Kick-off: hip assist exoskeleton for walkers and cyclists

Dealers tell us that older hikers and touring cyclists want help on climbs. We will build a battery-powered hip assist exoskeleton, worn over light clothing, that pushes each thigh in time with the leg. We plan 3,000 a year, in one size.

Targets:
- Each hip gives 7 N m for as long as the wearer walks, and 21 N m for a few seconds, as on a high step. It keeps up with a leg at 600 deg/s under light load.
- The leg can swing 100 degrees forward, 25 back and 40 out to the side. With the power off, the wearer can still walk home.
- It fits waists of 720 to 900 mm and hip breadths of 240 to 300 mm, on pelvises of different depth.
- It stands out no more than 80 mm from the hip on either side, so that the arms swing past.
- Mass is at most 3.3 kg with the battery.
- Supply is 14.4 V. It runs 4 hours at a mean draw of 18 W. The battery comes out without tools and stays under the airlines' 100 Wh.
- It works outdoors from -10 to 45 °C, to IP54. Metal within reach of a hand stays below 60 °C.
- A stop control within reach cuts the drive power even if the software hangs.
- Factory cost is €400, battery included, with tooling spread over three years.

We assemble, sew, test and do light machining in house. Around us are the usual suppliers: sheet metal, composites, plastics, foundries, gear cutters, circuit boards, forges, printed parts, textiles, extruders, springs, wire and tube, and surface treatment.

**Design reasoning**

**Where 21 N m goes**

The torque has to leave the hip twice: down to the thigh as a push, and back to the pelvis as a reaction. I put the thigh cuff about 319 mm below the hip axis, so 21 / 0.319 = 66 N on the thigh. A thigh and a machine never share one axis, so the cuff must slide along its lever. With 48 mm of slide its distance runs from 282 to 330 mm, and the worst push is 21 / 0.282 = 74 N. On the shell's padding, 62 by 56 mm, that is about 21 kPa, for seconds; its comfort is to be tried on wearers.

The reaction is harder. When the legs stride, one hip's torque can cross the whole frame to the other hip. Every piece round the back must therefore take 21 N m of twist or bending, yet still adjust to the wearer.

**Motors at the hips**

Motors on the back with cables to the hips would make the sides thin. But a sheathed cable with a friction of 0.1 loses about 15% in a quarter turn, and it drags when the power is off. I put a motor at each hip.

Direct drive would be the freest. The motor I can fit, 67 mm across and 188 g, gives 2.4 N m at peak and 0.8 lasting. Nearly nine times that torque at the same loading means about 1.6 kg a hip, which breaks the mass limit. So I use one planetary stage inside the stator's 46 mm bore, where it adds little thickness. A fixed ring of 78 teeth and a sun of 9 give 1 + 78/9 = 9.67. At 90% efficiency that makes 2.4 × 9.67 × 0.9 = 21 N m, and 7 N m lasting. A sun of 12 teeth would be stouter, but 7.5 to 1 asks 3.1 N m of the motor. A second stage of the same 10 mm face would use up the 80 mm at the hip.

The small sun is the price. Each of its three meshes carries 2.4 / (3 × 0.0023) = 350 N. Sun and planets are case-hardened 16MnCr5, hobbed and ground. I estimate 2,150 MPa on the flanks at peak, well over the 1,500 or so that such steel endures, so every peak uses up life. How many peaks the sun lasts must be worked out, and is still to be tested.

One four-point bearing, 30 × 42 × 7, carries the output. The cuff lies 68 mm inboard of it, so it sees 74 N × 0.068 = 5 N m of tilt. There is no brake, so the leg can turn the gears back.

**Shedding the heat**

Housing, cover and cap are die-cast A380. At 3,000 a side, casting gives the hub, screw posts and neck almost free, and only seats and holes are machined. It also cools the motor. I estimate 0.54 W/K from the drum at a walk. From 38 °C air to the 60 °C limit that is 22 × 0.54 = 12 W, about what the winding loses at 7 N m. At 45 °C only 8 W can leave, and since loss goes with torque squared, 5.8 N m remain. Fins would help but catch on clothing, so the drum must gain about two thirds of its surface again in blunt, rounded ribs. To hold 7 N m on hot days it has to shed at least 12 / 15 = 0.8 W/K, and 0.54 × 1.67 = 0.9 leaves 0.1 × 15 = 1.5 W for gears, drive board and ribs that cool less than a smooth wall. Those losses must be added up before the ribs are sized; to be tested.

**A frame that bends one way only**

A rigid hoop would be light, but fits one pelvis. I make each side a chain with three upright hinges, 54 mm apart. It adapts to hips of different depth, and the hip's torque runs across the pins, which it cannot turn. Each hinge has two lined bushes with centres 11.8 mm apart: 21 / 0.0118 = 1.8 kN each, or 44 MPa on 5 × 8 mm. The pins bend to about 520 MPa at the bushes, so they are hardened.

The four links are alike, each a solid 6061 forging. The arms are castings, pocketed from inside. Their front pins have a head and an E-clip, because a press fit would crack the cast ears. Two 4 mm dowels, 34.6 mm apart, take the actuator's torque into each arm at 21 / 0.0346 = 607 N, or 48 MPa in shear.

For width, each side slides 60 mm in steps of 10. Two bars end to end would each have half of the 101 mm bridge, too little for that travel, so they pass one above the other, and each keeps 27 mm of hold when fully out. A plain bar with 0.1 mm of play over its 12 mm would let the cuff, 390 mm below it, knock by 0.1 / 12 × 390 = 3.3 mm. The hinges already have some play, so I give the slides none: each bar is a 15 degree wedge, and its thumb knob drives it into a bore of the same shape. Both bars are 7075 and are milled from one forging, which saves a die. The bridge is an extruded 6061 length with broached bores.

**Reaching the front of the thigh**

A straight strut beside the thigh would push off-centre and twist the cuff round the leg. My lever starts at the outside, runs forward and inward, and turns through 90 degrees, so that its tip lies flat in front of the thigh, 72 mm inboard of its hinge. That hinge lets the leg go 25 degrees in and 90 out. Carbon laminate would be lighter, but 6,000 hand-laid blades do not fit €400. I forge them in 7075; plain bending is about 115 MPa where the blade is thin, fluted and two thirds turned. A slider, a tilt pin and a swivel pin let the cuff follow the thigh.

**Belt, battery and wires**

The belt is a back and two wings that lap on hook-and-loop tape, so it widens with the slides. Aluminium plates bonded to the cloth spread the motors' reaction over the pelvis. The liners peel off for washing and bare the screws.

Four hours at 18 W is 72 Wh, exactly four 5 Ah cells in series at 14.4 V. The pack drops into a moulded holster behind the back, and two sprung tongues hold it.

The main board sits behind the bridge, and each drive board lies over its motor, on a gap pad that leads its heat into the cover. One harness a side carries supply and data, with slack at the slide and every fold, and ends in a sealed plug at the arm. No wire crosses the driven hip. The stop button on the right arm cuts the power switch through a transistor of its own.

**Building and mending it**

The actuator is built from its open outer side: bearing, ring gear, stator, carrier, planets meshed in view, then rotor, lead guard, cover and board. The output lug goes on from the inner side. Bridge, slides and battery box come next, then links, arms and actuators. The harnesses are plugged in before the rear cover shuts. Legs, cloth and battery come last. To free an actuator, I peel off the liner, undo three belt screws and fold the wing aside, then pull out a plug and undo four neck screws.

**Check against the brief**

The added drum surface, larger and lagged cells, and longer rails are not yet in the model below; all three hold up its release, as each cures a missed target.

- Torque: the motor's rating gives 7 and 21 N m if the gears reach 90%, with nothing to spare; below that the motor must grow. To be tested: that efficiency, the cooling at 7 N m in air up to 38 °C, and the sun's flanks at 21. Missed at 45 °C, with 5.8 N m lasting. A 12 A fuse and about 100 W of winding loss limit the full peak to some 180 deg/s.
- Speed of 600 deg/s: to be tested. The motor turns at 970 rpm and makes about 10 V, against 12 V from an empty pack.
- Swing: met forward and back, 120 and 30 degrees against 100 and 25. Not shown to the side: the hinge gives 90 against 40, but it lies outboard of the hip joint and below it, so the cuff must slide up as the leg goes out. Whether its 37 mm are enough, or the 18 left when it is strapped on at 300 mm, must be settled with the rail's new length.
- Walking unpowered: no brake; drag to be tested, also at -10 °C, where grease stiffens.
- Fit: met in girth and breadth, with waists of about 650 to 1,010 mm against 720 to 900, and hips of 213 to 333 mm against 240 to 300. Only partly met in depth: on a deep pelvis the drums may sit 40 mm behind the hip joints; the cuff can then reach the end of its rail in deep flexion and shift on the thigh. The rail and the lever's tip must grow downward until the cuff slides at least 40 × (1 + sin 25°) = 57 mm, not 48, and these wearers must strap it on at about 300 mm below the hip axis, not 319, to leave 40 mm below it; to be tried on deep pelvises.
- Stand-out: met, 70 mm from liner to cap against 80; the drum's ribs must keep within the 10 mm left.
- Mass: the budget is 2.74 kg. Aluminium in lever and frame may bring it to about 3.0, and cells (0.1 kg), drums (0.1) and rails (0.02) to about 3.2, too close to 3.3 for estimates to show it met; the changed model's parts must be summed, then weighed.
- Battery: 72 Wh, under 100, out without tools. Four hours are just reached on paper with a new, warm pack and nothing in reserve; in frost or with an aged pack they are missed. The cells must grow to 6.5 Ah: 14.4 × 6.5 = 94 Wh, of which 80% in an aged pack is still 75. That takes a taller box, as a deeper one would set the drums further behind the hip joints. The hours in frost and with an aged pack are to be tested. An aged pack in frost has only 3 Wh to lose, so it also needs lagging; if that falls short, the brief must allow fewer hours.
- IP54: to be tested. O-ring, bearing lips, bonded caps, gasket and grommets serve it.
- Metal below 60 °C: the drive folds back its current; to be tested.
- Stop: the circuit works without software; to be tested with the controller hung.
- Cost: not costed; parts, labour and tooling over 9,000 units must be added up against €400 before release. Cast drums, shared forgings, four equal links and no carbon serve it.

design.py (build123d, millimetres) builds the pieces and their assembly, and ends with product, the parts list, where each made piece names the folder of its shop programs. Its other words: bodies: what moves as one, the first standing still; joins: how the copies of a body hold; joints: a tree, each at 0 in the pose drawn; stops: copies that meet at the end of a range; couples: gears, screws, belts and cables; cables: drawn only; order: each copy with the way it comes from, and how far; show: about six seconds of the product at work; stands: false if it is held, hung or bolted down; slings: cloth or cord fast to two bodies; yearly: how many are made in a year; spec: the ratings, loads, sizes and flows of such a product; drives: what moves each axis; tools: tool points with their payload; tolerances: datums, sizes and fits that matter, by piece. Part 1 of 4:

FILE: design.py
"""Hip assist exoskeleton. The wearer faces -x; the left leg is at -y."""

import functools
import math
from bisect import bisect

from build123d import *


SIDES = {"left": -1, "right": 1}
DRAFT, SHUT_OFF = 1.5, 3  # die castings and deep mouldings; where one half of a mould shuts on the other
PITCH = {2: 0.4, 3: 0.5, 4: 0.7, 5: 0.8}  # ISO 261 coarse
CLEAR = {2: 2.2, 3: 3.4, 4: 4.5, 5: 5.5}  # ISO 273
SINK = {3: 6.72, 4: 8.96}  # ISO 10642 heads
PRESS, BALL_PRESS = 0.02, 0.01  # a seat is this much under its ground pin or cup, or its ball bearing (N7); a journal (k5) half as much over
LEAD_IN = 0.3  # at the mouth of a seat
SLIP, END_PLAY, PIN_HEAD, PIN_TAIL = 0.02, 0.1, (2, 1), 1.2  # a headed pin: its hole's oversize, its end play, its head's oversize and height, its end beyond the clip
E_CLIP, E_CLIP_MOUTH = (3.2, 7, 0.6), 2.7  # DIN 6799: groove, outside, thickness
ON_FLOOR = (Align.CENTER, Align.CENTER, Align.MIN)

# Skeleton
HIP_Z, HIP_Y = 360, 132  # the hip axis, and the actuators' inner faces
HIP_POSE, HIP_FORWARD, HIP_BACK = 5, 120, 30
SPREAD_DROP, SPREAD_OUT = 56, 14  # the spread hinge, from the hip axis and the inner face
SPREAD_RANGE = (-25, 90)  # inward, and outward for folding
FRAME_RISE, FRAME_H, FRAME_T = 71, 40, 12
FRAME_Z, ARM_GAP = HIP_Z + FRAME_RISE, 0.5
ARM_PIN_X, LINK_L, LINK_HEADINGS = 30, 54, (30, 45)
FOLD_RANGE = (-3, 55)  # each frame hinge, from straight
WIDTH_TRAVEL, WIDTH_STEP = 60, 10  # a side: the drums stand 264 to 384 apart
PAD_DROP, PAD_SWING, PAD_POSE = 263, 15, 2

# Frame knuckles
WINDOW_H, WINDOW_L, KNUCKLE_PLAY = 21, 32, 0.5
FOLD_PIN, SHOULDER, EAR_R, EDGE = 5, 4.8, 4.5, 0.8
FOLD_BUSH_D, FOLD_BUSH_L = 7, 8  # two lined bushes in each tongue
FRAME_WALL = 2.6  # the arms' inner faces are pocketed
CLIP_X, CLIP_DROP, HARNESS_D = 14.5, 7, 4  # cable clip on each link
HARNESS_SAG = 10  # between the two clips it hangs behind the front link's lower rail

# Arm, about the hip axis
ARM_OUTLINE = [(-85, 73), (-85, 49.5), (-36, 68), (-24.5, 50), (-23.5, 35), (23.5, 35), (23.5, 51), (40, 51), (40, 91), (-39, 91)]
ARM_CORNERS = [4, 5, 7, 8, 3, 3, 1.5, 0, 0, 6]
CREASE, HORN_SLOPE = ((-29, 91), (-17, 60)), 3.8
BELT_SCREWS, BELT_POST, BELT_SHOULDER = [(-30, 86), (-10, 86), (-10, 62.5)], 6, 9.4  # posts through the belt to its hip plate, with shoulders that pinch it
STOP_AT, STOP_D, STOP_L, STOP_GUARD, STOP_GUARD_H = (-21, 73.5), 12, 10, (17, 21), 4.5  # the stop button in its rim, on the right arm
BOOT_T, BOOT_NIPPLE, BOOT_TURN, STOP_CORE_D, STOP_LANES = 0.8, (3.4, 9), 20, 0.8, (-3, -2)  # the boot over its terminals, and the way of its two cores
NECK_W, NECK_TOP, NECK_CROWN, NECK_FACE, NECK_LEAN = 44, 54.5, 4.5, 25, 6
NECK_SCREWS = [(x, y) for x in (-10.5, 10.5) for y in (43.5, 52.5)]
NECK_DOWELS, DOWEL_D, DOWEL_L = [(-17.3, 50.5), (17.3, 50.5)], 4, 10  # they carry the hip's torque into the arm
SOCKET_W, SOCKET_H, SOCKET_T, SOCKET_Y, PLUG_D, PLUG_NOSE = 12, 13, 3, 48, 10, 8  # the connector in the neck

# Bridge and width slides. The two bars pass each other, the left one above the right.
BRIDGE_L, BRIDGE_T, BRIDGE_WALL = 101, 16, 4
# Each bar is a wedge, wide side up, and its knob drives it down into a bore of the same shape. It can't roll without rising against the knob:
# 21 N m puts 1.9 kN on its flanks and, without friction, 0.5 kN or 50 MPa on the knob's shoulder. Let go, it has room to rise and slide.
SLIDE_NECK, SLIDE_L, BAR_T, BAR_H, BAR_LEAD = 8.3, 97.5, 11.6, 12, 1
WEDGE, WEDGE_ROOM, FLANK_ROOT = 15, 0.5, 1.5  # slope of the front flank, room over and under the bar, radius at the neck
SLIDE_STOP_Y, STOP_GROOVE, STOP_GROOVE_R = 44, (4, 1.3), 1  # a screw's tip in a groove along the bar
KNOB_Y, KNOB_D, KNOB_H, KNOB_COLLAR, KNOB_THREAD, KNOB_L = 40, 12, 6, (13.5, 2), 5, 5.5
DOG_D, DOG_L, INDEX_D = 2.5, 2, 2.8  # the knob's dog point stands in one of a row of holes
TIE_X, PEG_X, PEG_D = 45, 23, 4  # screws and pegs in the bridge's web

# Battery and its box, from the bridge's front face and middle height
CELL, PACK_BACK, PACK_W, PACK_H, PACK_T, PACK_SLANT = (104, 47, 6.6), 107, 130, 50, 29, 16  # four pouch cells, with a board at each end
PACK_Y, PACK_Z, PACK_PLAY = -26, 3.4, 0.2  # its underside and its back
BOX_D, BOX_WALL, BOX_RIM, BOX_DRAFT, PUSH_HOLE = 35.2, 2.5, 18, 0.5, (36, 16)  # a finger lifts the pack through the floor
LATCH_Z, LATCH_W, LATCH_T, LATCH_ROOT, LATCH_Y, LATCH_BITE = 26, 8, 2, -4, 12, 0.8  # a sprung tongue at each end of the pack
DOCK_X, DOCK_Z, DOCK_NOSE, DOCK_HOLE, PORT_X = -58, 24, (5.4, 10.4, 7), (5.8, 14), 56.5  # docking plug and USB-C port
DOCK_SEAL_Z, DOCK_SEAL_H, DOCK_SEAL_T, DOCK_GROOVE = 2.6, 1.4, 1, 0.45  # a ring in the nose's groove, which the pack's socket squeezes by a fifth
LUMBAR_SCREWS, LUMBAR_POST = [(x, y) for x in (-22, 22) for y in (-20, 11)], 8  # posts through the belt to its lumbar plate

# Rear cover
WALL, GASKET_T, GASKET_ROOM = 2, 1.2, 0.8  # foam sheet between bridge and rear cover
TIE_POST, TIE_BOSS, TIE_SEAT = 5.4, 8.4, 9
REAR_ROWS = [(GASKET_ROOM, BRIDGE_L, 41, 5), (9.5, BRIDGE_L - 0.6, 40.4, 5), (16.8, 68, 39.4, 6.5), (18, 61, 37, 6)]  # height, width, depth, corner
MAIN_BOARD, MAIN_Z = (80, 33), 9
MAIN_SCREWS = [(x, y) for x in (-29, 29) for y in (-12.5, 12.5)]
BUTTON_X, BUTTON_D, BUTTON_L, BUTTON_GUARD, BUTTON_GUARD_H = 17, 9, 4.5, (12.4, 14.8), 2.5  # two mode keys, each in a rim
GROMMET_X, GROMMET_Z, GROMMET_HOLE = 13, 5, 6.5  # notches in the rim, for both harnesses and the battery's lead
BATTERY_CORE_D, BATTERY_LANES = 1.9, (-1.3, 1.3)  # each core has its own hole in the grommet
BATTERY_POLES, HARNESS_POLES = (-3, 3), (-2.5, 2.5)  # pads of the battery's lead, and pins of an XT30 plug
HARNESS_Y, HARNESS_CAN, BUTTON_SOCKET = -13.5, (22.6, 12.6), (10.5, -3.5)  # sockets on the main board
BOARD_T, INSERT_D, INSERT_L = 1.2, 4, 4

# Actuator: heights are measured outward from its inner face
DRUM_R, FLOOR, FLOOR_T, RIM, CAP_R, CAP_SEAT, CAP_TOP, SKIN = 40.2, 6, 2, 27, 27, 39.3, 44.5, 1.5
INNER_R, INNER_H = 38.5, 5.5
SPIGOT_R, SPIGOT_Z, SEAL_CHAMFER = 38, 24, 1.3
COVER_SCREW_R, COVER_SCREWS = 36, (30, 150, 270)
BUFFER, BUFFER_R, BUFFER_BOSS, OVERRUN = (4, 13.5, 3.8), 17, 6, 3  # a pad on a cast boss, met 3 degrees past each of the controller's limits
ANGLE_RING, ANGLE_HEAD, ANGLE_HEAD_AT, ANGLE_LEAD_R, ANGLE_LEAD_D = (37.4, 1.2), (15, 8, 2.5), 76, 31.5, 3  # the output's angle sensor
MAIN_BEARING, MAIN_BEARING_Z, LIP_D = (30, 42, 7), 7, 38.5  # bore, outside, width
ROTOR_BEARING, SUN_BEARING, NEEDLE_CUP = (8, 16, 5), (3, 7, 3), (4, 8, 8)  # 688, 683, HK0408
MODULE, SUN_TEETH, PLANET_TEETH, RING_TEETH, SUN_SHIFT, BACKLASH = 0.5, 9, 34, 78, 0.45, 0.04
ORBIT, RATIO = MODULE * (RING_TEETH - PLANET_TEETH) / 2, 1 + RING_TEETH / SUN_TEETH
SUN_RELIEF = 0.013  # the sun's teeth grow thinner toward the hub by this much, on a parabola, as it winds up under load
RING_D, RING_Z, RING_L, RING_GAP = 43, 14, 12, 0.04  # it slips into its sleeve on retaining compound, and leaves the stator's seat as it was machined
KEYS, KEY_W, KEY_H, KEY_D, KEY_BORE, KEY_PLAY, KEY_ROOT = 6, 8, 2.5, 45.7, 40.6, 0.06, 0.4  # keys on its end stand in slots of the sleeve, and carry 19 N m at 50 MPa
BEARING_NIP = 0.2  # the carrier's journal is this much shorter than its bearing, so that the lug clamps the inner ring
CARRIER_D, CARRIER_TOP, GEAR_Z, GEAR_W, CLAMP_D = 36.4, 15.5, 15.8, 10, 33
THRUST_WASHER, TOOTH_LEAD = (4.1, 12, 0.2), 0.4  # steel under and over each planet; the teeth's ends are chamfered
POST_R, POST_D, PLATE_Z, PLATE_T, PLATE_LIP = 14.8, 6, 26.1, 5.5, 0.5
PLANETS, POSTS, FLANGE_R = (90, 210, 330), (30, 150, 270), 12
PIN_Z, PIN_L, SUN_TIP, SUN_SPLINE, SUN_TOP = 4, 26, 5.8, 5.5, 32.2
STATOR_BORE, STATOR_D, STATOR_Z, STACK, SLOTS, POLES, TOOTH_W, END_TURN = 46, 61, 12.3, 14, 36, 42, 1.8, 2.6  # many narrow poles, for a thin rotor ring
SLOT_MOUTH, MAGNET_GAP = 1.2, 0.8  # between the teeth's tips, and between the magnets
AIR_GAP, MAGNET_T, ROTOR_D, ROTOR_Z, ROTOR_TOP = 0.4, 1.5, 67, 12, 28.9
ROTOR_SEAT = STATOR_D + 2 * (AIR_GAP + MAGNET_T)
SENSE_Z, SENSE_D, SENSE_H, SENSE_HOLE = 32.5, 6, 2.5, 10  # encoder magnet, and its hole in the deck
DECK, DECK_T, DRIVE_Z, DRIVE_D, DRIVE_SCREW_R, DRIVE_SCREWS = 34.5, 1.3, 37.8, 49, 21, (30, 150, 270)
GAP_PAD = (14, 34, 2.5)  # bore, outside, free thickness: the drive board squeezes it by a fifth against the deck
LEAD_SLOT, LEAD_Y = (14, 4), 23
DUCT_R, DUCT_Z, DUCT_T, DUCT_ARC, DUCT_DOOR, DUCT_LIP = 34.1, 31.7, 1, 46, (15, 3), (22.4, 1.4, 1.7)  # the guard between rotor and leads
DUCT_CHEEK, DUCT_DRAFT, DUCT_FEET = 6.2, 3, (33.9, 35.8, 1.2, 74)  # degrees of each cheek; the feet's radii, thickness and arc
PHASE_PADS, DRIVE_SUPPLY = [(x, 17) for x in (-8.6, 0.8, 10.2)], [(20.3, 3.6), (20.3, -1.2)]  # on the drive board
SENSOR_SOCKET, CAN_SOCKET = (-18.3, -0.5), (-10.5, -1.2)

# Spread hinge
LUG_W, LUG_T, LUG_BEND, LUG_KNEE, HINGE_L, BARREL_D, KNUCKLE_L = 20, 4, 42, 51, 30, 9, 13.6  # the outer face is cranked at the bend and the inner one at the knee
SPREAD_PIN, BUSH_D, BUSH_L, FORK_FLOOR, FORK_PLAY, FORK_R, BARREL_EDGE = 4, 5.5, 6, 4.8, 0.3, 1.5, 0.8
TANG_DOWELS, TANG_SCREWS, TANG_RIMS = (10.5, 11.2), (5, 16.3), (4.2, 5.5)  # to each side and down; the dowels carry the torque into the lever

# Lever, from the spread hinge: drop, forward, inward, twist, width, thickness, width of the flutes
LEVER_ROWS = [(6.3, -0.5, -4.4, 0, 23, 10, 0), (9, 0, -4.4, 0, 31, 10, 0), (13, 2.5, -4.4, 0, 37.5, 10, 0), (19, 9, -4.4, 0, 41, 10, 0),
              (27, 20, -3, 3, 42, 8.6, 19), (37, 33, -0.5, 8, 41, 7.8, 23), (50, 50, 3.5, 14, 38.5, 7.2, 22), (64, 65, 10, 24, 34.5, 6.6, 19),
              (78, 78, 17.5, 37, 30, 6.1, 16), (92, 88, 27, 52, 27, 5.7, 13), (107, 94.5, 37, 62, 25, 5.4, 10), (126, 99.5, 50, 69, 22.5, 5.2, 5),
              (146, 102, 61, 73, 20.5, 5.2, 0), (166, 102.5, 67.5, 77, 18.5, 5.2, 0), (186, 102, 71, 83, 16.5, 5.2, 0), (204, 100.3, 72, 90, 15, 5.4, 0),
              (240, 100, 72, 90, 15, 5.4, 0), (292, 100, 72, 90, 15, 5.4, 0)]
FLUTE_SPAN, FLUTE_DEPTH, LEVER_TURN = (21, 130), 0.26, 45  # the dies part at 45 degrees to both ends
RAIL_FORWARD, RAIL_IN, RAIL_DROP, RAIL_L = 97.7, 72, 250, 82

# Rail, slider and cuff
RAIL_W, RAIL_D, RAIL_WALL, RAIL_MOUTH, RAIL_SCREW = 14, 8, 1.4, 6.4, 36.75
RAIL_CAP_T, RAIL_PLUG = 1.5, 1.2
SLIDER_L, SLIDER_PLAY, TILT_PIN = 20, 0.3, 2
SWIVEL_X, SWIVEL_PIN, SWIVEL_W, SWIVEL_H, TONGUE = 12.5, 3, 7, 12, 4.6
SHELL_X, SHELL_R, SHELL_T, SHELL_H, SHELL_W, SHELL_CORNER = 16, 60, 2.5, 71, 90, 27
BOSS_L, BOSS_W, BOSS_R, SHELL_SLOT, SHELL_SLOT_Y, SLOT_EYE = 40, 14, 2.5, (3.6, 34), 36.5, 5.5
SPINE_W, SPINE_H = 22, 1.6  # a ridge runs up the shell behind its bosses
WEB_W, WEB_T, BAR_D, BAR_PITCH = 32, 1.4, 3.2, 7
THIGH_BUCKLE_AT, THIGH_BUCKLE_TURN, THIGH_BUCKLE_L = (50, 51.5), 5, 24  # 10 clear of the shell, for the needle
PAD_X, PAD_R, PAD_H, PAD_WRAP, PAD_WING, PAD_RISE, PAD_COVER_T = 96, 53.5, 84, 62, 22, 6, 3
CUSHION_T, CUSHION_H, CUSHION_WING, WELT_T, WELT_H = 5, 78, 6, 3, 16  # the cushion lies inside the strap, and is sewn to the cover through two welts
LINER_T, LINER_H, LINER_WRAP = 4, 56, 30

# Belt: a back on the battery box, and a wing on each arm that laps over it
BELT_Z, BELT_H, BELT_T, BELT_LINER_T, BELT_LINER_H, BELT_CORNER, HEM_W, HEM_T = HIP_Z + 51.5, 85, 3, 5, 78, 10, 2.6, 0.6
BELT_REAR_X, BELT_REAR_R, BELT_FRONT_X, BELT_FRONT_R, BELT_END = 2, 60, -36, 74.5, (-111, 51.5)
BACK_FLAT, BACK_R, BACK_END_X, TAIL_Y, TAPE_T = 60, 40, -2, 55, 1.5  # hook-and-loop tape in the lap
BELT_PLATE_T, BELT_PLATE_H, HIP_PLATE_X, CLOTH_PLAY, PINCH = 2, 78, (-37, -3), 0.5, 0.6  # stiffeners between belt and liner, and how far they squeeze the belt
GRIP_H, GRIP_T, GRIP_INSET = 50, BELT_PLATE_T / 2, 8  # each half of the hook-and-loop tape that holds the liners
BUCKLE_AT, BUCKLE_TURN, BUCKLE_L, STRAP_Z, STRAP_END_X = (-87, 111), 49, 51, HIP_Z + 68.5, -15.5
STRAP_X, STRAP_R, SIDE_STRAP_W = -140.5, 40, 25
BELLY_W, BELLY_H, BELLY_Z, BELLY_T, BELLY_COVER_T, BELLY_CORNER = 64, 76, HIP_Z + 52.5, 5, 3, 5


def polar(r, angle, centre=(0, 0)):
    return (centre[0] + r * math.cos(math.radians(angle)), centre[1] + r * math.sin(math.radians(angle)))


def turned(point, angle):
    return polar(math.hypot(*point), math.degrees(math.atan2(point[1], point[0])) + angle)


def lean(height, angle=DRAFT):
    return height * math.tan(math.radians(angle))


ARM_Y = HIP_Y - ARM_GAP - FRAME_T / 2
FOLD_PINS = [(ARM_PIN_X, ARM_Y)]
for heading in LINK_HEADINGS:
    FOLD_PINS.append(polar(LINK_L, -heading, FOLD_PINS[-1]))
BRIDGE_X, SLIDE_Y = FOLD_PINS[-1]
FOLD_POSES = [b - a for a, b in zip((0, *LINK_HEADINGS), (*LINK_HEADINGS, 90))]
ROUND_BAR, LAYER, PINCHED = (BAR_D + WEB_T) / 2, WEB_T + 0.05, BELT_T - PINCH
BELT_X, BELT_Y = BRIDGE_X - BRIDGE_T / 2 - BOX_D - BELT_T / 2 + PINCH, ARM_Y - FRAME_T / 2 - LAYER - WEB_T - BELT_T / 2
DOWN, UP = (0, 0, -1), (0, 0, 1)


def hole(at, along, d, depth, **more):
    """A drilled hole; more: countersink (its diameter), ream (the finished size)."""
    return {"at": tuple(at), "along": tuple(along), "d": d, "depth": depth, **more}


def tapped(at, along, size, depth, **more):
    return hole(at, along, round(size - PITCH[size], 1), depth + 1.6 * PITCH[size], tap=size, tap_depth=depth, **more)


def lead_in(at, along, size, depth=1):
    """The countersunk mouth of a seat."""
    return hole(at, along, round(size - 0.2, 1), depth, countersink=round(size + 2 * LEAD_IN, 1))


def reamed(at, along, size, depth):
    return {**lead_in(at, along, size, depth), "ream": size}


def bush_seat(at, along, size, length):
    """A bore for two bushes, with a lead-in at each end."""
    return [reamed(at, along, size, length + 1.5), lead_in(Vector(at) + length * Vector(along), -Vector(along), size)]


def drilled(holes):
    """What the drills, taps, reamers and countersinks take out."""
    cuts = []
    for h in holes:
        r, top = h["d"] / 2, h.get("ream", h.get("tap", h["d"])) / 2
        wide, sink = h.get("tap_depth", h["depth"] - 0.5), h.get("countersink", 0) / 2
        mouth = [(0, -0.3), (sink, -0.3), (sink, 0), (top, sink - top)] if sink else [(0, -0.3), (top, -0.3)]
        step = [(top, wide), (r, wide)] if top > r else []
        cuts.append(Plane(h["at"], z_dir=h["along"]) * revolved([*mouth, *step, (r, h["depth"]), (0, h["depth"] + 0.6 * r)]))
    return cuts


def profile(points, radii=None, plane=Plane.XY):
    """A closed outline, with a radius at each corner."""
    with BuildSketch(plane) as sketch:
        with BuildLine():
            Polyline(*points, close=True)
        make_face()
        for point, r in zip(points, radii or ()):
            if r:
                fillet(sketch.vertices().sort_by_distance(point)[0], r)
    return sketch.sketch


def revolved(points, radii=None):
    """A section (radius, height) turned about z."""
    with BuildPart() as part:
        revolve(profile(points, radii, Plane.XZ), Axis.Z)
    return part.part


def post(x, y, d, z0, z1, draft=1.0):
    """A boss or core pin, d across at its free end z1."""
    return Pos(x, y) * revolved([(0, z0), (d / 2 + lean(abs(z1 - z0), draft), z0), (d / 2, z1), (0, z1)])


def tub(rows, at=(0, 0)):
    """A ruled loft through rounded rectangles (height, width, depth, corner)."""
    with BuildPart() as part:
        for z, w, h, r in rows:
            with BuildSketch(Plane.XY.offset(z)):
                with Locations(at):
                    RectangleRounded(w, h, r)
        loft(ruled=True)
    return part.part


def pad(w, h, r, z0, z1, at=(0, 0), draft=DRAFT):
    """A rounded block, w by h at z0, drafted toward z1."""
    less = lean(abs(z1 - z0), draft)
    return tub([(z0, w, h, r), (z1, w - 2 * less, h - 2 * less, max(r - less, 0.3))], at)


def tube(bore, outside, z0, z1):
    return revolved([(bore / 2, z0), (outside / 2, z0), (outside / 2, z1), (bore / 2, z1)])


# A frame piece lies along x with y upright and z outward; the dies part at z = 0.
# Links and slides are solid, since one hip's torque twists them on its way to the other.

def ear_plan(x):
    """The end of a fork round its pin: the two corners meet the next shoulder at the ends of the fold."""
    out, fold = FOLD_RANGE[0] + DRAFT, FOLD_RANGE[1] - DRAFT
    corners = [turned((SHOULDER, 5), -out), turned((SHOULDER, -3.6), -fold)]
    top, nose = (corners[0][0] - lean(2, 6), FRAME_T / 2 + 1), [polar(EAR_R, -a) for a in (0, 27, 54)]
    tail = (corners[1][0] - 1.5, -FRAME_T / 2 - 1)
    points = [(x + u, v) for u, v in (top, corners[0], (corners[0][0] + 0.05, 0.01), *nose[1:], corners[1], tail)]
    with BuildSketch(Plane.XZ) as plan:
        with BuildLine():
            Polyline((x + 20, FRAME_T / 2 + 1), *points, (x + 20, -FRAME_T / 2 - 1), close=True)
        make_face()
    return plan.sketch


def frame_bar(outline):
    """An outline made FRAME_T thick, drafted both ways, with its outer edges broken."""
    with BuildPart() as bar:
        extrude(outline, FRAME_T / 2, dir=DOWN, taper=DRAFT)
        extrude(outline, FRAME_T / 2, dir=UP, taper=DRAFT)
        chamfer(bar.faces().sort_by(Axis.Z)[-1].edges(), EDGE)
    return bar.part


def window(x, y=0):
    """The D-shaped window in which the next knuckle lies; its pin stands at x."""
    r, flare = WINDOW_H / 2, lean(FRAME_T / 2 + 1)
    with BuildPart() as cut:
        for z, more in ((-FRAME_T / 2 - 1, flare), (0, 0), (FRAME_T / 2 + 1, flare)):
            with BuildSketch(Plane.XY.offset(z)):
                with Locations((x, y)):
                    SlotCenterToCenter(2 * (WINDOW_L - r), 2 * (r + more))
        loft(ruled=True)
    return cut.part


def knuckle_tongue():
    """The round tongue that lies between the ears of the fork before it."""
    half = (WINDOW_H - KNUCKLE_PLAY) / 2
    with BuildPart() as tongue:
        with BuildSketch(Plane.XZ):
            Circle(FRAME_T / 2)
            Rectangle(SHOULDER + 2, FRAME_T, align=(Align.MIN, Align.CENTER))
        extrude(amount=half + 1, both=True)
        flank = lean(FRAME_T)
        extrude(profile([(half, 0), (half - flank, FRAME_T), (flank - half, FRAME_T), (-half, 0), (flank - half, -FRAME_T), (half - flank, -FRAME_T)], plane=Plane.YZ), FRAME_T, both=True, mode=Mode.INTERSECT)
    return tongue.part


def pocket(sketch, depth):
    """A drafted pocket in a frame piece's inner face."""
    with BuildPart() as cut:
        extrude(Pos(0, 0, -FRAME_T / 2 - 0.5) * sketch, depth + 0.5, dir=UP, taper=2)
    return cut.part


def fork_pocket(outline, x, y):
    """The outline less a wall round the window of the pin at x."""
    with BuildSketch() as sketch:
        add(outline)
        with Locations((x, y)):
            SlotCenterToCenter(2 * WINDOW_L - WINDOW_H, WINDOW_H + 2 * FRAME_WALL, mode=Mode.SUBTRACT)
        fillet(sketch.vertices().filter_by(lambda v: v.X > x - 6.5), 1.2)
    return sketch.sketch


def fork_hole(x, y, size):
    return reamed((x, y + FRAME_H / 2, 0), (0, -1, 0), size, FRAME_H + 1.5)


TONGUE_HOLES = bush_seat((0, (WINDOW_H - KNUCKLE_PLAY) / 2, 0), (0, -1, 0), FOLD_BUSH_D, WINDOW_H - KNUCKLE_PLAY)
LINK_HOLES = [*TONGUE_HOLES, fork_hole(LINK_L, 0, FOLD_PIN - PRESS), tapped((CLIP_X, 0, -FRAME_T / 2), UP, 3, 6.5)]


@functools.cache
def link_forging():
    with BuildPart() as link:
        add(frame_bar(profile([(SHOULDER, -FRAME_H / 2), (LINK_L + 10, -FRAME_H / 2), (LINK_L + 10, FRAME_H / 2), (SHOULDER, FRAME_H / 2)], [1.2, 0, 0, 1.2])))
        add(knuckle_tongue())
        add(window(LINK_L), mode=Mode.SUBTRACT)
        extrude(ear_plan(LINK_L), FRAME_H, both=True, mode=Mode.SUBTRACT)
    return link.part


def make_frame_link():
    with BuildPart() as link:
        add(link_forging())
        add(drilled(LINK_HOLES), mode=Mode.SUBTRACT)
    return link.part


BAR_Y, SLIDE_STOCK, BAR_ROOT = FRAME_H / 2 - BRIDGE_WALL - WEDGE_ROOM - BAR_H / 2, 1, (SLIDE_NECK + 0.1, 2.1)  # the bar is milled all round; place and radius of its root
GROOVE_ENDS = (SLIDE_Y - SLIDE_STOP_Y + 0.4, SLIDE_Y - SLIDE_STOP_Y + WIDTH_TRAVEL - 0.4)


def index_holes(up):
    """up: 1 on the left slide, whose y points up, and -1 on the right, lower one."""
    return [hole((SLIDE_Y - KNOB_Y + out, BAR_Y + up * BAR_H / 2, 0), (0, -up, 0), INDEX_D, DOG_L + 0.5) for out in range(0, WIDTH_TRAVEL + 1, WIDTH_STEP)]


def bar_flank(up):
    """The middle of the sloping flank, in line with the hinge; z points into the bar."""
    return Pos(0, BAR_Y, lean(BAR_H / 2, WEDGE) - BAR_T / 2) * Rot(-up * WEDGE, 0, 0)


@functools.cache
def slide_forging():
    """Both hands come from it."""
    with BuildPart() as slide:
        for way in (1, -1):
            add(pad(SLIDE_NECK - SHOULDER, FRAME_H, 1.2, 0, way * FRAME_T / 2, ((SLIDE_NECK + SHOULDER) / 2, 0)))
            for start, high in ((SHOULDER + 0.5, FRAME_T / 2), (SLIDE_NECK + 0.5, BAR_T / 2 + SLIDE_STOCK)):
                length = SLIDE_L + SLIDE_STOCK - start
                add(pad(length, BAR_H + 2 * SLIDE_STOCK, 1.5, 0, way * high, (start + length / 2, BAR_Y), 3))
        add(knuckle_tongue())
    return slide.part


def bar_outline():
    """The bar seen from behind, with a lead-in at its tip and a round root."""
    (root, r), half = BAR_ROOT, BAR_H / 2
    side = [(root, half + 4), (root, half), (SLIDE_L - 2 * BAR_LEAD, half), (SLIDE_L, half - BAR_LEAD)]
    return profile([(x, BAR_Y + y) for x, y in side] + [(x, BAR_Y - y) for x, y in side[::-1]] + [(0, BAR_Y - half - 4), (0, BAR_Y + half + 4)], [0, r, 0, 0, 0, 0, r])


def wedge_slide(up):
    with BuildPart() as slide:
        add(slide_forging())
        with BuildSketch():
            with Locations((BAR_ROOT[0], BAR_Y)):
                Rectangle(SLIDE_L, BAR_H + 8, align=(Align.MIN, Align.CENTER))
            add(bar_outline(), mode=Mode.SUBTRACT)
        extrude(amount=FRAME_T, both=True, mode=Mode.SUBTRACT)
        with Locations((SLIDE_NECK, 0, BAR_T / 2)):
            Box(SLIDE_L, FRAME_H, 2, align=(Align.MIN, Align.CENTER, Align.MIN), mode=Mode.SUBTRACT)
        flank = profile([(SLIDE_NECK, 0), (2 * SLIDE_L, 0), (2 * SLIDE_L, -FRAME_T), (SLIDE_NECK, -FRAME_T)], [FLANK_ROOT], Plane.XZ)
        extrude(bar_flank(up) * flank, BAR_H, both=True, mode=Mode.SUBTRACT)
        with BuildPart(mode=Mode.SUBTRACT) as groove:
            with BuildSketch(Plane.XY.offset(BAR_T / 2)):
                with Locations((sum(GROOVE_ENDS) / 2, BAR_Y)):
                    SlotCenterToCenter(GROOVE_ENDS[1] - GROOVE_ENDS[0], STOP_GROOVE[0])
            extrude(amount=-STOP_GROOVE[1])
            fillet(groove.faces().sort_by(Axis.Z)[0].edges(), STOP_GROOVE_R)
        add(drilled([*TONGUE_HOLES, *index_holes(up)]), mode=Mode.SUBTRACT)
    return slide.part


def make_width_slide():
    return wedge_slide(1)


def make_lower_width_slide():
    return wedge_slide(-1)


def neck_outline(less=0.0):
    """The neck seen along the hip axis, down to a line inside the drum's rim."""
    half, top = NECK_W / 2 - less, NECK_TOP - less / 3
    with BuildSketch() as sketch:
        with BuildLine():
            Polyline((half, top), (half, 25), (-half, 25), (-half, top))
            ThreePointArc((-half, top), (0, top + NECK_CROWN), (half, top))
        make_face()
        fillet(sketch.vertices().group_by(Axis.Y)[-1], 2.5)
    return sketch.sketch


ARM_SEAT = FLOOR + ARM_GAP + FRAME_T / 2  # where the neck lies on the arm's pad
POST_END = BELT_Y - BELT_T / 2 - ARM_Y  # where the hip plate lies on the arm's posts
ARM_HOLES = [fork_hole(ARM_PIN_X, FRAME_RISE, FOLD_PIN + SLIP), hole((0, SOCKET_Y, ARM_SEAT), DOWN, PLUG_D + 0.5, 8.5, countersink=PLUG_D + 1.5),  # the pin has a head and a clip: a press would crack the cast ears
             *[reamed((x, y, ARM_SEAT), DOWN, DOWEL_D + 0.03, DOWEL_L / 2 + 1) for x, y in NECK_DOWELS],
             *[hole((x, y, ARM_SEAT), DOWN, CLEAR[4], 8.5) for x, y in NECK_SCREWS], *[tapped((x, y, POST_END), UP, 3, 9) for x, y in BELT_SCREWS]]
STOP_SEAT, STOP_PANEL = FRAME_T / 2 + 0.3, FRAME_T / 2 - FRAME_WALL - 0.6


@functools.cache
def arm_casting():
    top, low, fork = FRAME_RISE + FRAME_H / 2 - FRAME_WALL, FRAME_RISE - FRAME_H / 2 + FRAME_WALL, ARM_PIN_X - 6
    (x0, y0), (x1, y1) = CREASE
    horn = Plane((x0, y0, FRAME_T / 2), x_dir=(x1 - x0, y1 - y0, 0)).location * Rot(HORN_SLOPE, 0, 0)
    with BuildPart() as arm:
        add(frame_bar(profile(ARM_OUTLINE, ARM_CORNERS)))
        with Locations(horn):  # the horn falls away ahead of the crease
            Box(200, 100, 10, align=(Align.CENTER, Align.MAX, Align.MIN), mode=Mode.SUBTRACT)
        with BuildPart():  # the pad for the actuator's neck
            loft([Pos(0, 0, FRAME_T / 2 - 1) * neck_outline(-0.5), Pos(0, 0, ARM_SEAT) * neck_outline()], ruled=True)
            add(post(0, 0, 2 * INNER_R + 1.6, ARM_SEAT + 1, 0, 2), mode=Mode.SUBTRACT)
            add(pad(2 * NECK_W, 73, 1, 0, ARM_SEAT + 1, draft=-2), mode=Mode.SUBTRACT)
        add(window(ARM_PIN_X, FRAME_RISE), mode=Mode.SUBTRACT)
        extrude(ear_plan(ARM_PIN_X), 100, both=True, mode=Mode.SUBTRACT)
        rim = profile([(-37.5, top), (-37.5, 72), (-21.5, 51), (-20, 37.5), (20, 37.5), (20, low), (fork, low), (fork, top)], [2, 3, 3, 2, 2, 1, 0, 0])
        add(pocket(fork_pocket(rim, ARM_PIN_X, FRAME_RISE), FRAME_T - FRAME_WALL - 0.6), mode=Mode.SUBTRACT)
        with BuildPart(mode=Mode.SUBTRACT):  # the seat of the neck screws, and the cored lead of the plug's hole
            add(pad(29.6, 17.6, 4.2, FRAME_T / 2 - FRAME_WALL - 0.8, FRAME_T / 2, (0, SOCKET_Y), 3))
            add(post(0, 0, 2 * INNER_R + 4.4, FRAME_T / 2 + 0.1, 0, 1), mode=Mode.SUBTRACT)
            add(post(0, SOCKET_Y, PLUG_D - 1.2, FRAME_T / 2 - 1, ARM_SEAT - 1.5, 3))
        add(pocket(profile([(-82.5, 71.4), (-82.5, 53.3), (-40.5, 69.2), (-40.5, 87.8)], [2, 2, 2, 2]), 6), mode=Mode.SUBTRACT)
        for x, y in BELT_SCREWS:
            add(Pos(x, y) * Rot(0, 0, 90) * post(0, 0, BELT_SHOULDER, STOP_PANEL + 0.1, POST_END + PINCHED))
            add(post(x, y, BELT_POST, POST_END + PINCHED, POST_END, 2))
    return arm.part


def button_guard(x, y, sizes, z0, z1):
    """A rim round a button, which stands higher than its cap."""
    inner, outer = (size / 2 for size in sizes)
    flank = lean(z1 - z0, 3)
    return Pos(x, y) * revolved([(inner, z0), (outer, z0), (outer - flank, z1), (inner + flank, z1)], [0, 0, 0.3, 0.3])


def stop_button_seat():
    """On the right arm, whose x is the left one's mirrored."""
    x, y = -STOP_AT[0], STOP_AT[1]
    return [post(x, y, STOP_GUARD[1] - 1, STOP_SEAT - 2, STOP_SEAT), button_guard(x, y, STOP_GUARD, STOP_SEAT - 2, STOP_SEAT + STOP_GUARD_H)]


STOP_HOLE = hole((-STOP_AT[0], STOP_AT[1], STOP_SEAT), DOWN, STOP_D + 0.2, STOP_SEAT - STOP_PANEL + 0.5)


def make_left_arm():
    with BuildPart() as arm:
        add(arm_casting())
        add(drilled(ARM_HOLES), mode=Mode.SUBTRACT)
    return arm.part


def make_right_arm():
    with BuildPart() as arm:
        add(make_left_arm())
        mirror(about=Plane.YZ, mode=Mode.REPLACE)
        add(stop_button_seat())
        add(drilled([STOP_HOLE]), mode=Mode.SUBTRACT)
    return arm.part


# The bridge lies along x, with y upright and z to the rear. The right knob reaches past the tip of the upper bar, and screws into the web.
BOX_SCREWS, WEB_TOP = (-TIE_X, 0, TIE_X), BAR_Y - BAR_H / 2 - WEDGE_ROOM
SLIDE_STOPS = [(s * SLIDE_STOP_Y, -s * BAR_Y) for s in SIDES.values()]
BRIDGE_HOLES = [tapped((-KNOB_Y, FRAME_H / 2, 0), (0, -1, 0), KNOB_THREAD, BRIDGE_WALL + 2), hole((KNOB_Y, FRAME_H / 2, 0), (0, -1, 0), CLEAR[KNOB_THREAD], BRIDGE_WALL + 0.5),
                tapped((KNOB_Y, WEB_TOP, 0), (0, -1, 0), KNOB_THREAD, 2 * WEB_TOP + 2), *[tapped((x, y, BRIDGE_T / 2), DOWN, 3, 4) for x, y in SLIDE_STOPS],
                *[tapped((x, 0, -BRIDGE_T / 2), UP, 3, BRIDGE_T + 1.2 if x else 8) for x in BOX_SCREWS], *[hole((x, 0, -BRIDGE_T / 2), UP, PEG_D + 0.2, 3.5) for x in (-PEG_X, PEG_X)]]


def bridge_bore(y, less=0.0):
    """The wedge, run on over and under the bar; less: the broach's stock."""
    half = BAR_H / 2 + WEDGE_ROOM - less
    rear, front = BAR_T / 2 - less, lambda rise: lean(BAR_H / 2 - rise, WEDGE) - BAR_T / 2 + less
    return profile([(y - half, rear), (y - half, front(-half)), (y + half, front(half)), (y + half, rear)], [0.3] * 4)


def bridge_section(less=0.0):
    with BuildSketch() as section:
        RectangleRounded(FRAME_H, BRIDGE_T, 0.6)
        add([bridge_bore(y, less) for y in (-BAR_Y, BAR_Y)], mode=Mode.SUBTRACT)
    return section.sketch


def make_bridge():
    with BuildPart() as bridge:
        extrude(Plane.YZ * bridge_section(), BRIDGE_L / 2, both=True)
        add(drilled(BRIDGE_HOLES), mode=Mode.SUBTRACT)
    return bridge.part


# The battery's box and pack: the box's back lies on the bridge at z = 0, z points at the wearer, and y is up.
def mirrored(half):
    return half + [(x, -y) for x, y in half[::-1]]


def pack_plan(y, more=0.0):
    """The pack seen from above. Its ends slant past the rear links."""
    half = [(PACK_Z - more, PACK_BACK / 2 + more / 2), (PACK_Z + PACK_SLANT - more / 3, PACK_W / 2 + more), (PACK_Z + PACK_T + more, PACK_W / 2 + more)]
    return Plane((0, y, 0), x_dir=(0, 0, 1), z_dir=(0, 1, 0)) * profile(mirrored(half), [2, 3, 1.5, 1.5, 3, 2])


BOX_FOOT, BOX_BACK = PACK_Y - BOX_WALL, PACK_Z - PACK_PLAY - lean(-PACK_Y, BOX_DRAFT)
BOX_HOLES = [hole((x, 0, BOX_BACK), DOWN, CLEAR[3], BOX_BACK + 0.5, countersink=SINK[3] + 0.2) for x in BOX_SCREWS]
POCKET_END = PACK_W / 2 + PACK_PLAY + lean(LATCH_Y - PACK_Y, BOX_DRAFT)  # at the height of the latch


def box_pocket(top):
    """The pack's room up to a height, with the holes in its floor."""
    with BuildPart() as room:
        loft([pack_plan(y, PACK_PLAY + lean(y - PACK_Y, BOX_DRAFT)) for y in (PACK_Y, top)], ruled=True)
        for size, r, at in ((PUSH_HOLE, 6, (0, PACK_Z + PACK_T / 2)), (DOCK_HOLE, 0.4, (DOCK_X, DOCK_Z))):
            add(Plane.XZ * pad(*size, r, -BOX_FOOT + 0.5, -PACK_Y - 0.5, at, -1))
    return room.part


def latch_windows():
    """Each runs in from the front, so that the mould can draw it."""
    return [pad(8, 6, 0.5, LATCH_Z - LATCH_W / 2 - 0.5, BOX_D + 0.1, (way * (POCKET_END + 2), LATCH_Y - 3), -SHUT_OFF) for way in (-1, 1)]


@functools.cache
def box_moulding():
    """A holster that is open above; a driver reaches the screws in its back through its front."""
    slant, end = PACK_Z + PACK_SLANT - 1, PACK_W / 2 + BOX_WALL + 0.4
    rows = [(0, PACK_BACK / 2 + 1.4), (slant, end - lean(BOX_D - slant, 1)), (BOX_D, end)]
    with BuildPart() as box:
        for z, half in rows:
            with BuildSketch(Plane.XY.offset(z)):
                with Locations((0, (BOX_RIM + BOX_FOOT) / 2)):
                    RectangleRounded(2 * half, BOX_RIM - BOX_FOOT - 2 * lean(BOX_D - z, 0.7), 1.5)
        loft(ruled=True)
        add([post(x, y, LUMBAR_POST, BOX_D - 0.5, BOX_D + PINCHED, 2) for x, y in LUMBAR_SCREWS])
        add([post(x, 0, PEG_D - 0.1, 0.5, -2, 2) for x in (-PEG_X, PEG_X)])
        add([box_pocket(BOX_RIM + 1), *latch_windows()], mode=Mode.SUBTRACT)
        add([post(x, y, INSERT_D, BOX_D + PINCHED + 1, BOX_D - 4, 0) for x, y in LUMBAR_SCREWS], mode=Mode.SUBTRACT)
        add([post(x, 0, 7.5, BOX_D + 1, BOX_D - 4) for x in BOX_SCREWS], mode=Mode.SUBTRACT)
    return box.part


def make_battery_box():
    with BuildPart() as box:
        add(box_moulding())
        add(drilled(BOX_HOLES), mode=Mode.SUBTRACT)
    return box.part


REAR_TOP, REAR_EDGE = REAR_ROWS[-1][0], -REAR_ROWS[0][2] / 2
GROMMETS = (-GROMMET_X, 0, GROMMET_X)


def notch_outline(more=0.0):
    """A cable's notch in the cover's lower wall, seen from below; it is open to the rim."""
    r, flare = GROMMET_HOLE / 2 + more, lean(GROMMET_Z - GASKET_ROOM, SHUT_OFF)
    with BuildSketch(Plane.XZ) as outline:
        with BuildLine():
            Polyline((r, GROMMET_Z), (r + flare, GASKET_ROOM), (-r - flare, GASKET_ROOM), (-r, GROMMET_Z))
            ThreePointArc((-r, GROMMET_Z), (0, GROMMET_Z + r), (r, GROMMET_Z))
        make_face()
    return outline.sketch


def cable_notches():
    """Their outer ends lean, as the mould shuts there."""
    with BuildPart() as notches:
        for x in GROMMETS:
            extrude(Pos(x, REAR_EDGE - 1) * notch_outline(), WALL + 2, dir=(0, 1, 0))
        split(bisect_by=Plane((0, REAR_EDGE - 0.5, GASKET_ROOM), z_dir=(0, *polar(1, -SHUT_OFF))))
    return notches.part


def tie_counterbores():
    return [post(x, 0, 6.1, REAR_TOP, TIE_SEAT) for x in (-TIE_X, TIE_X)]


def make_rear_cover():
    """Its posts stand on the bridge at z = 0, and its rim squeezes the gasket."""
    inner = [(z - down, w - 2 * WALL, h - 2 * WALL, r - WALL) for (z, w, h, r), down in zip(REAR_ROWS, (0.1, 1.3, 0.8))]
    boss = [(0, 0), (TIE_POST / 2, 0), (TIE_POST / 2 + 0.1, GASKET_T + 0.5), (3.6, GASKET_T + 1.5), (3.7, TIE_SEAT - 2.2), (TIE_BOSS / 2, TIE_SEAT - 1.6), (TIE_BOSS / 2 + 0.2, REAR_TOP), (0, REAR_TOP)]
    with BuildPart() as cover:
        add(tub(REAR_ROWS))
        with BuildPart(mode=Mode.SUBTRACT):
            add(tub(inner))
            add([Pos(x, 0) * revolved(boss) for x in (-TIE_X, TIE_X)], mode=Mode.SUBTRACT)
        for x in (-TIE_X, TIE_X):
            add(post(x, 0, TIE_POST, GASKET_T, 0))
            add(post(x, 0, CLEAR[3], -1, TIE_SEAT + 1, 0.6), mode=Mode.SUBTRACT)
        for x, y in MAIN_SCREWS:
            add(post(x, y, 4.6, REAR_TOP - 1, MAIN_Z + BOARD_T))
            add(post(x, y, 1.7, MAIN_Z, REAR_TOP - 1.6, 0.5), mode=Mode.SUBTRACT)
        for x in (-BUTTON_X, BUTTON_X):
            add(button_guard(x, 0, BUTTON_GUARD, REAR_TOP - 0.1, REAR_TOP + BUTTON_GUARD_H))
            add(post(x, 0, BUTTON_D, REAR_TOP + 0.5, REAR_TOP - WALL - 0.5, 0), mode=Mode.SUBTRACT)
        add([cable_notches(), *tie_counterbores()], mode=Mode.SUBTRACT)
    return cover.part


GASKET_HOLES = [*[(x, 0, TIE_POST - 0.4) for x in (-TIE_X, TIE_X)], *[(x, y, 6) for x, y in SLIDE_STOPS]]  # tight on the posts


def make_rear_gasket():
    with BuildPart() as gasket:
        with BuildSketch():
            RectangleRounded(*REAR_ROWS[0][1:])
            for x, y, d in GASKET_HOLES:
                with Locations((x, y)):
                    Circle(d / 2, mode=Mode.SUBTRACT)
        extrude(amount=GASKET_T)
    return gasket.part


def main_board_outline():
    with BuildSketch() as outline:
        RectangleRounded(*MAIN_BOARD, 2)
    return outline.sketch


def make_main_board():
    with BuildPart() as board:
        extrude(main_board_outline(), BOARD_T)
        with Locations(*MAIN_SCREWS):
            Cylinder(1.2, 2 * BOARD_T, mode=Mode.SUBTRACT)
    return board.part


# ---- Actuator. Its axis is z, pointing outward from the inner face; y is up.

RING_TOP, LIP_TOP = RING_Z + RING_L, MAIN_BEARING_Z
HUB_TOP, KEY_TURN = RING_TOP + KEY_H, PLANETS[0] + HIP_POSE
LEAD_WAY = (0, math.sin(math.radians(40)), -math.cos(math.radians(40)))
COVER_HEADS = (4.2, 2)  # counterbores for the cover's screws
NECK_HOLES = [tapped((x, y, FLOOR), UP, 4, 11) for x, y in NECK_SCREWS]
DOWEL_HOLES = [reamed((x, y, FLOOR), UP, DOWEL_D - PRESS, DOWEL_L / 2 + 0.5) for x, y in NECK_DOWELS]
COVER_SCREW_HOLES = [hole((*polar(COVER_SCREW_R, a), FLOOR + COVER_HEADS[1]), UP, CLEAR[2], SPIGOT_Z - FLOOR - COVER_HEADS[1] + 0.4) for a in COVER_SCREWS]
LEAD_HOLE = hole((0, 34.5, 22), LEAD_WAY, 5.5, 11.5)
ANGLE_HOLE = hole((*polar(ANGLE_LEAD_R, ANGLE_HEAD_AT), FLOOR), UP, ANGLE_LEAD_D + 0.1, FLOOR_T + 0.3)
GLUE_GAP, HUB_LEAD, RAMP_R = 0.05, 0.4, 2
MAIN_SEAT = MAIN_BEARING[1] - PRESS  # P7, with retaining compound: it still grips when the drum is warm
MAIN_JOURNAL = MAIN_BEARING[0] + 0.012  # m5, with retaining compound: it still grips in frost
ROTOR_JOURNAL = ROTOR_BEARING[0] + BALL_PRESS / 2
SUN_JOURNAL = SUN_BEARING[0] - BALL_PRESS  # it slips into its bearing
RING_SEAT, STATOR_SEAT, HUB_SPIGOT, COVER_SPIGOT = RING_Z + 0.2, STATOR_BORE - GLUE_GAP, ROTOR_SEAT - GLUE_GAP, 2 * SPIGOT_R - 0.06


def buffers(s):
    """The two pads, where the lug's edges lie at the ends of the overrun; x points from the lug to the boss behind the pad."""
    return [Rot(0, 0, way * (limit + OVERRUN)) * Pos(way * (LUG_W + BUFFER[0]) / 2, -BUFFER_R - BUFFER[1] / 2, FLOOR) * Rot(0, 0, 90 - 90 * way) for way, limit in ((s, HIP_FORWARD), (-s, HIP_BACK))]


@functools.cache
def housing_casting():
    """The left drum with its hub and neck; the dies part at the floor's outer face."""
    floor, wall = FLOOR + FLOOR_T, SPIGOT_R - 0.3
    with BuildPart() as housing:
        with BuildPart():
            loft([Pos(0, 0, FLOOR) * neck_outline(), Pos(0, 0, NECK_FACE) * neck_outline(lean(NECK_FACE - FLOOR, NECK_LEAN))], ruled=True)
            fillet(faces().sort_by(Axis.Z)[-1].edges(), 2)
            Cylinder(DRUM_R - 1.5, 2 * RIM, mode=Mode.SUBTRACT)
        add(revolved([(wall - 0.6, FLOOR), (DRUM_R, FLOOR), (DRUM_R - lean(RIM - FLOOR, 1), RIM), (wall, RIM), (wall - 0.6, floor)]))
        add(revolved([(LIP_D / 2 - 0.4, FLOOR), (wall, FLOOR), (wall, floor + 1.2), (wall - 1.7, floor), (25.6, floor), (24.6, floor + 0.8), (24.4, STATOR_Z + 0.3), (23.7, STATOR_Z + 0.3),
                      (23.3, HUB_TOP - 0.8), (22.5, HUB_TOP), (21.2, HUB_TOP), (20.6, LIP_TOP + 0.3), (LIP_D / 2 - 0.35, LIP_TOP + 0.3)]))
        for a in COVER_SCREWS:
            add(post(*polar(COVER_SCREW_R, a), 3.8, FLOOR + 1, SPIGOT_Z + 0.3))
            add(post(*polar(COVER_SCREW_R, a), 6.4, FLOOR + 1, floor + 2.6, 3))
        with BuildPart():  # the bosses behind the buffers, trimmed to clear the inner cover
            add([place * pad(BUFFER_BOSS, BUFFER[1], 1, 0, -BUFFER[2], ((BUFFER[0] + BUFFER_BOSS) / 2, 0)) for place in buffers(-1)])
            add(post(0, 0, 2 * (INNER_R - 4.5), FLOOR + 1, 0, 2), mode=Mode.INTERSECT)
        add(pad(SOCKET_W, SOCKET_H, 2.1, FLOOR, NECK_FACE - 2.2, (0, SOCKET_Y), 2), mode=Mode.SUBTRACT)
        for way in (-1, 1):
            add(pad(5.4, 7.4, 2, FLOOR, NECK_FACE - 4.5, (way * 16.6, 42.4), 4), mode=Mode.SUBTRACT)
        add([post(x, y, 2.7, FLOOR - 1, NECK_FACE - 3.8, 1) for x, y in (*NECK_SCREWS, *NECK_DOWELS)], mode=Mode.SUBTRACT)
    return housing.part

def make_left_housing():
    seat, ring, lead = MAIN_SEAT / 2, RING_D / 2, HUB_LEAD
    with BuildPart() as housing:
        add(housing_casting())
        add(revolved([(0, FLOOR - 0.5), (LIP_D / 2, FLOOR - 0.5), (LIP_D / 2, LIP_TOP), (seat, LIP_TOP), (seat, RING_SEAT), (ring, RING_SEAT), (ring, HUB_TOP - lead), (ring + lead, HUB_TOP), (0, HUB_TOP + 1)]), mode=Mode.SUBTRACT)
        with Locations((0, 0, RING_SEAT)):  # a round ramp leads the bearing into its seat
            Torus(ring - RAMP_R - 0.001, RAMP_R, mode=Mode.SUBTRACT)
        add(tube(STATOR_SEAT, STATOR_BORE + 8, STATOR_Z, HUB_TOP + 1), mode=Mode.SUBTRACT)  # the stator is bonded here
        with Locations((0, 0, RING_TOP)):
            with PolarLocations(ring, KEYS, KEY_TURN):
                Box(KEY_W, KEY_W, 2 * KEY_H, align=ON_FLOOR, mode=Mode.SUBTRACT)
        add(revolved([(30, SPIGOT_Z), (SPIGOT_R, SPIGOT_Z), (SPIGOT_R, RIM - SEAL_CHAMFER), (SPIGOT_R + SEAL_CHAMFER, RIM), (30, RIM + 1)]), mode=Mode.SUBTRACT)
        add(drilled([*NECK_HOLES, *DOWEL_HOLES, *COVER_SCREW_HOLES, ANGLE_HOLE, LEAD_HOLE]), mode=Mode.SUBTRACT)
        with Locations(*[(*polar(COVER_SCREW_R, a), FLOOR) for a in COVER_SCREWS]):
            Cylinder(COVER_HEADS[0] / 2, COVER_HEADS[1], align=ON_FLOOR, mode=Mode.SUBTRACT)
    return housing.part


def make_right_housing():
    with BuildPart() as housing:
        add(make_left_housing())
        mirror(about=Plane.YZ, mode=Mode.REPLACE)
    return housing.part


def duct_section():
    """The duct's wall and roof, and the lip that turns the leads up into the slot."""
    foot, out, up, (lip, run, rise) = FLOOR + FLOOR_T, DUCT_R + DUCT_T, DUCT_Z + DUCT_T, DUCT_LIP
    inner = [(DUCT_R + 0.25, foot), (DUCT_R, DUCT_Z), (lip, DUCT_Z), (lip - run, DUCT_Z + rise)]
    outer = [(lip - 0.2, DUCT_Z + rise), (lip + 0.4, up), (out, up), (out + 0.25, foot)]
    return profile(inner + outer, [0, 1.2, 0, 0, 0, 0, 1.2 + DUCT_T, 0], Plane.XZ)


def duct_door():
    """The stator's leads pass here."""
    return pad(DUCT_DOOR[0], 8, 0.5, FLOOR + FLOOR_T, FLOOR + FLOOR_T + DUCT_DOOR[1], (0, DUCT_R), 3)


def duct_sector(arc, draft, high=DECK):
    """A drafted slice of the drum, which stands on its floor."""
    with BuildPart() as sector:
        extrude(Pos(0, 0, FLOOR + FLOOR_T) * profile([(0, 0), polar(2 * DUCT_R, 90 - arc / 2), polar(2 * DUCT_R, 90 + arc / 2)]), high, dir=UP, taper=draft)
    return sector.part


def make_lead_duct():
    """It is bonded to the floor between rotor and leads, and roofs the hub as far as the slot in the deck. Its cheeks make a channel with drum and cover."""
    foot, (inner, outer, thick, arc) = FLOOR + FLOOR_T, DUCT_FEET
    rib = profile([(DUCT_R + 0.5, foot), (outer, foot), (outer - 0.3, DECK - 0.3), (26, DECK - 0.3), (25, DUCT_Z + 0.4), (DUCT_R + 0.3, DUCT_Z + 0.4)], [0, 0, 2.8, 0, 0, 1.4], Plane.XZ)
    with BuildPart() as duct:
        revolve(rib, Axis.Z, 180)
        add(duct_sector(DUCT_ARC - 2 * DUCT_CHEEK, -0.6), mode=Mode.SUBTRACT)
        revolve(duct_section(), Axis.Z, 180)
        add(duct_sector(DUCT_ARC, DUCT_DRAFT), mode=Mode.INTERSECT)
        with BuildPart():  # a foot on each side
            add(tube(2 * inner, 2 * outer, foot, foot + thick))
            add(duct_sector(arc, DUCT_DRAFT, thick), mode=Mode.INTERSECT)
            add(duct_sector(DUCT_ARC - 1, 0, thick), mode=Mode.SUBTRACT)
        add(duct_door(), mode=Mode.SUBTRACT)
    return duct.part


COVER_HOLES = [*[tapped((*polar(COVER_SCREW_R, a), SPIGOT_Z), UP, 2, 4.8) for a in COVER_SCREWS], *[tapped((*polar(DRIVE_SCREW_R, a), DRIVE_Z), DOWN, 2, 4.6) for a in DRIVE_SCREWS]]
COVER_RIM = RIM + 0.1


@functools.cache
def cover_casting():
    """The shoulder, with the deck on which the drive board lies, 1 clear of the rotor hub; the dies part at the rim."""
    rim, room, collar = DRUM_R - 0.3, CAP_R - SKIN, CAP_SEAT + 1.4
    points = [(0, DECK), (36.5, DECK), (36.75, SPIGOT_Z - 0.5), (SPIGOT_R + 0.2, SPIGOT_Z - 0.5), (SPIGOT_R + 0.3, COVER_RIM), (rim, COVER_RIM), (rim - 0.3, DECK), (29, DECK + 2.6), (CAP_R + 1.3, collar),
              (CAP_R + 0.15, collar), (CAP_R + 0.1, CAP_SEAT), (room, CAP_SEAT), (room - 0.15, DECK + DECK_T), (0, DECK + DECK_T)]
    with BuildPart() as cover:
        add(revolved(points, [0, 3.6, 0, 0, 0, 0, 5, 3.2, 0.7]))
        add([post(*polar(COVER_SCREW_R, a), 3.5, DECK + 0.2, SPIGOT_Z - 0.7) for a in COVER_SCREWS])
        add([post(*polar(DRIVE_SCREW_R, a), 5, DECK + 0.5, DRIVE_Z, 3) for a in DRIVE_SCREWS])
        add(pad(*LEAD_SLOT, 1.8, DECK + 2, DECK - 1, (0, LEAD_Y - 0.8), 3), mode=Mode.SUBTRACT)
    return cover.part


def make_actuator_cover():
    with BuildPart() as cover:
        add(cover_casting())
        add(revolved([(30, SPIGOT_Z), (COVER_SPIGOT / 2 - 0.3, SPIGOT_Z), (COVER_SPIGOT / 2, SPIGOT_Z + 0.3), (COVER_SPIGOT / 2, COVER_RIM), (DRUM_R, COVER_RIM), (DRUM_R, SPIGOT_Z - 1), (30, SPIGOT_Z - 1)]), mode=Mode.SUBTRACT)
        add(drilled(COVER_HOLES), mode=Mode.SUBTRACT)
        Hole(SENSE_HOLE / 2)
    return cover.part


def make_actuator_cap():
    """Die cast like the drum, whose heat it helps to shed."""
    with BuildPart() as cap:
        add(revolved([(0, CAP_TOP), (CAP_R - 0.2, CAP_TOP), (CAP_R, CAP_SEAT), (CAP_R - SKIN, CAP_SEAT), (CAP_R - SKIN - 0.35, CAP_TOP - SKIN), (0, CAP_TOP - SKIN)], [0, 2, 0, 0, 1]))
    return cap.part


def lug_notch():
    """The lug's way through both rims of the inner cover, and through its thin edge."""
    return [pad(LUG_W + 0.4, 34, 0.5, SKIN, INNER_H + 1, (0, -27), -3), pad(LUG_W + 0.4, 10, 0.5, SKIN, -0.5, (0, -INNER_R + 0.2), 3)]


def make_inner_cover():
    """It turns with the output lug, which leaves through a notch in its rim."""
    ring = CLAMP_D / 2 + 0.15
    with BuildPart() as cover:
        add(revolved([(0, 0), (INNER_R - 4.5, 0), (INNER_R - 0.1, 1.6), (INNER_R, INNER_H), (INNER_R - SKIN, INNER_H), (INNER_R - SKIN - 0.1, 2.6), (INNER_R - 4.8, SKIN),
                      (ring + 1.1, SKIN), (ring + 1, 4), (ring + 0.05, 4), (ring, SKIN), (0, SKIN)], [0, 3, 1.5]))
        add(lug_notch(), mode=Mode.SUBTRACT)
    return cover.part


def drive_board_outline():
    with BuildSketch() as outline:
        Circle(DRIVE_D / 2)
        with Locations((0, LEAD_Y + 1)):
            RectangleRounded(LEAD_SLOT[0], LEAD_SLOT[1] + 3, 1, mode=Mode.SUBTRACT)
    return outline.sketch


def make_drive_board():
    with BuildPart() as board:
        extrude(drive_board_outline(), BOARD_T)
        with Locations(*[polar(DRIVE_SCREW_R, a) for a in DRIVE_SCREWS]):
            Cylinder(CLEAR[2] / 2, 2 * BOARD_T, mode=Mode.SUBTRACT)
    return board.part


def tooth_points(teeth, root, tip, shift=0.0, thinner=BACKLASH):
    """One 20 degree involute tooth about +x: the points of its leading flank from root to tip."""
    pitch, alpha = MODULE * teeth / 2, math.radians(20)
    base, involute = pitch * math.cos(alpha), lambda a: math.tan(a) - a
    half = (MODULE * (math.pi / 2 + 2 * shift * math.tan(alpha)) - thinner) / (2 * pitch) + involute(alpha)
    start = max(root, base)
    radii = [start + (tip - start) * k / 4 for k in range(5)]
    flank = [(r, math.degrees(half - involute(math.acos(min(base / r, 1))))) for r in radii]
    return ([(root, flank[0][1])] if root < base else []) + flank


def gear_outline(teeth, root, tip, shift=0.0, thinner=BACKLASH):
    flank = tooth_points(teeth, root, tip, shift, thinner)
    with BuildSketch() as outline:
        with BuildLine():
            for a in (k * 360 / teeth for k in range(teeth)):
                rise, fall = [polar(r, a - half) for r, half in flank], [polar(r, a + half) for r, half in flank[::-1]]
                for side in (rise, fall):
                    foot, curve = (side[:-4], side[-5:]) if side is rise else (side[4:], side[:5])
                    ThreePointArc(*curve[::2])
                    if len(foot) > 1:
                        Line(*foot)
                ThreePointArc(rise[-1], polar(tip, a), fall[0])
                ThreePointArc(fall[-1], polar(root, a + 180 / teeth), polar(root, a + 360 / teeth - flank[0][1]))
        make_face()
    return outline.sketch


SUN_ROOT = MODULE * (SUN_TEETH / 2 - 1.25 + SUN_SHIFT)
SUN_FOOT = CARRIER_TOP - SUN_BEARING[2]
PLANET_D = MODULE * (PLANET_TEETH + 2)
PIN_SEAT, CUP_SEAT = NEEDLE_CUP[0] - PRESS, NEEDLE_CUP[1] - PRESS
SUN_SEAT, ROTOR_BEARING_SEAT = SUN_BEARING[1] - BALL_PRESS, ROTOR_BEARING[1] - BALL_PRESS
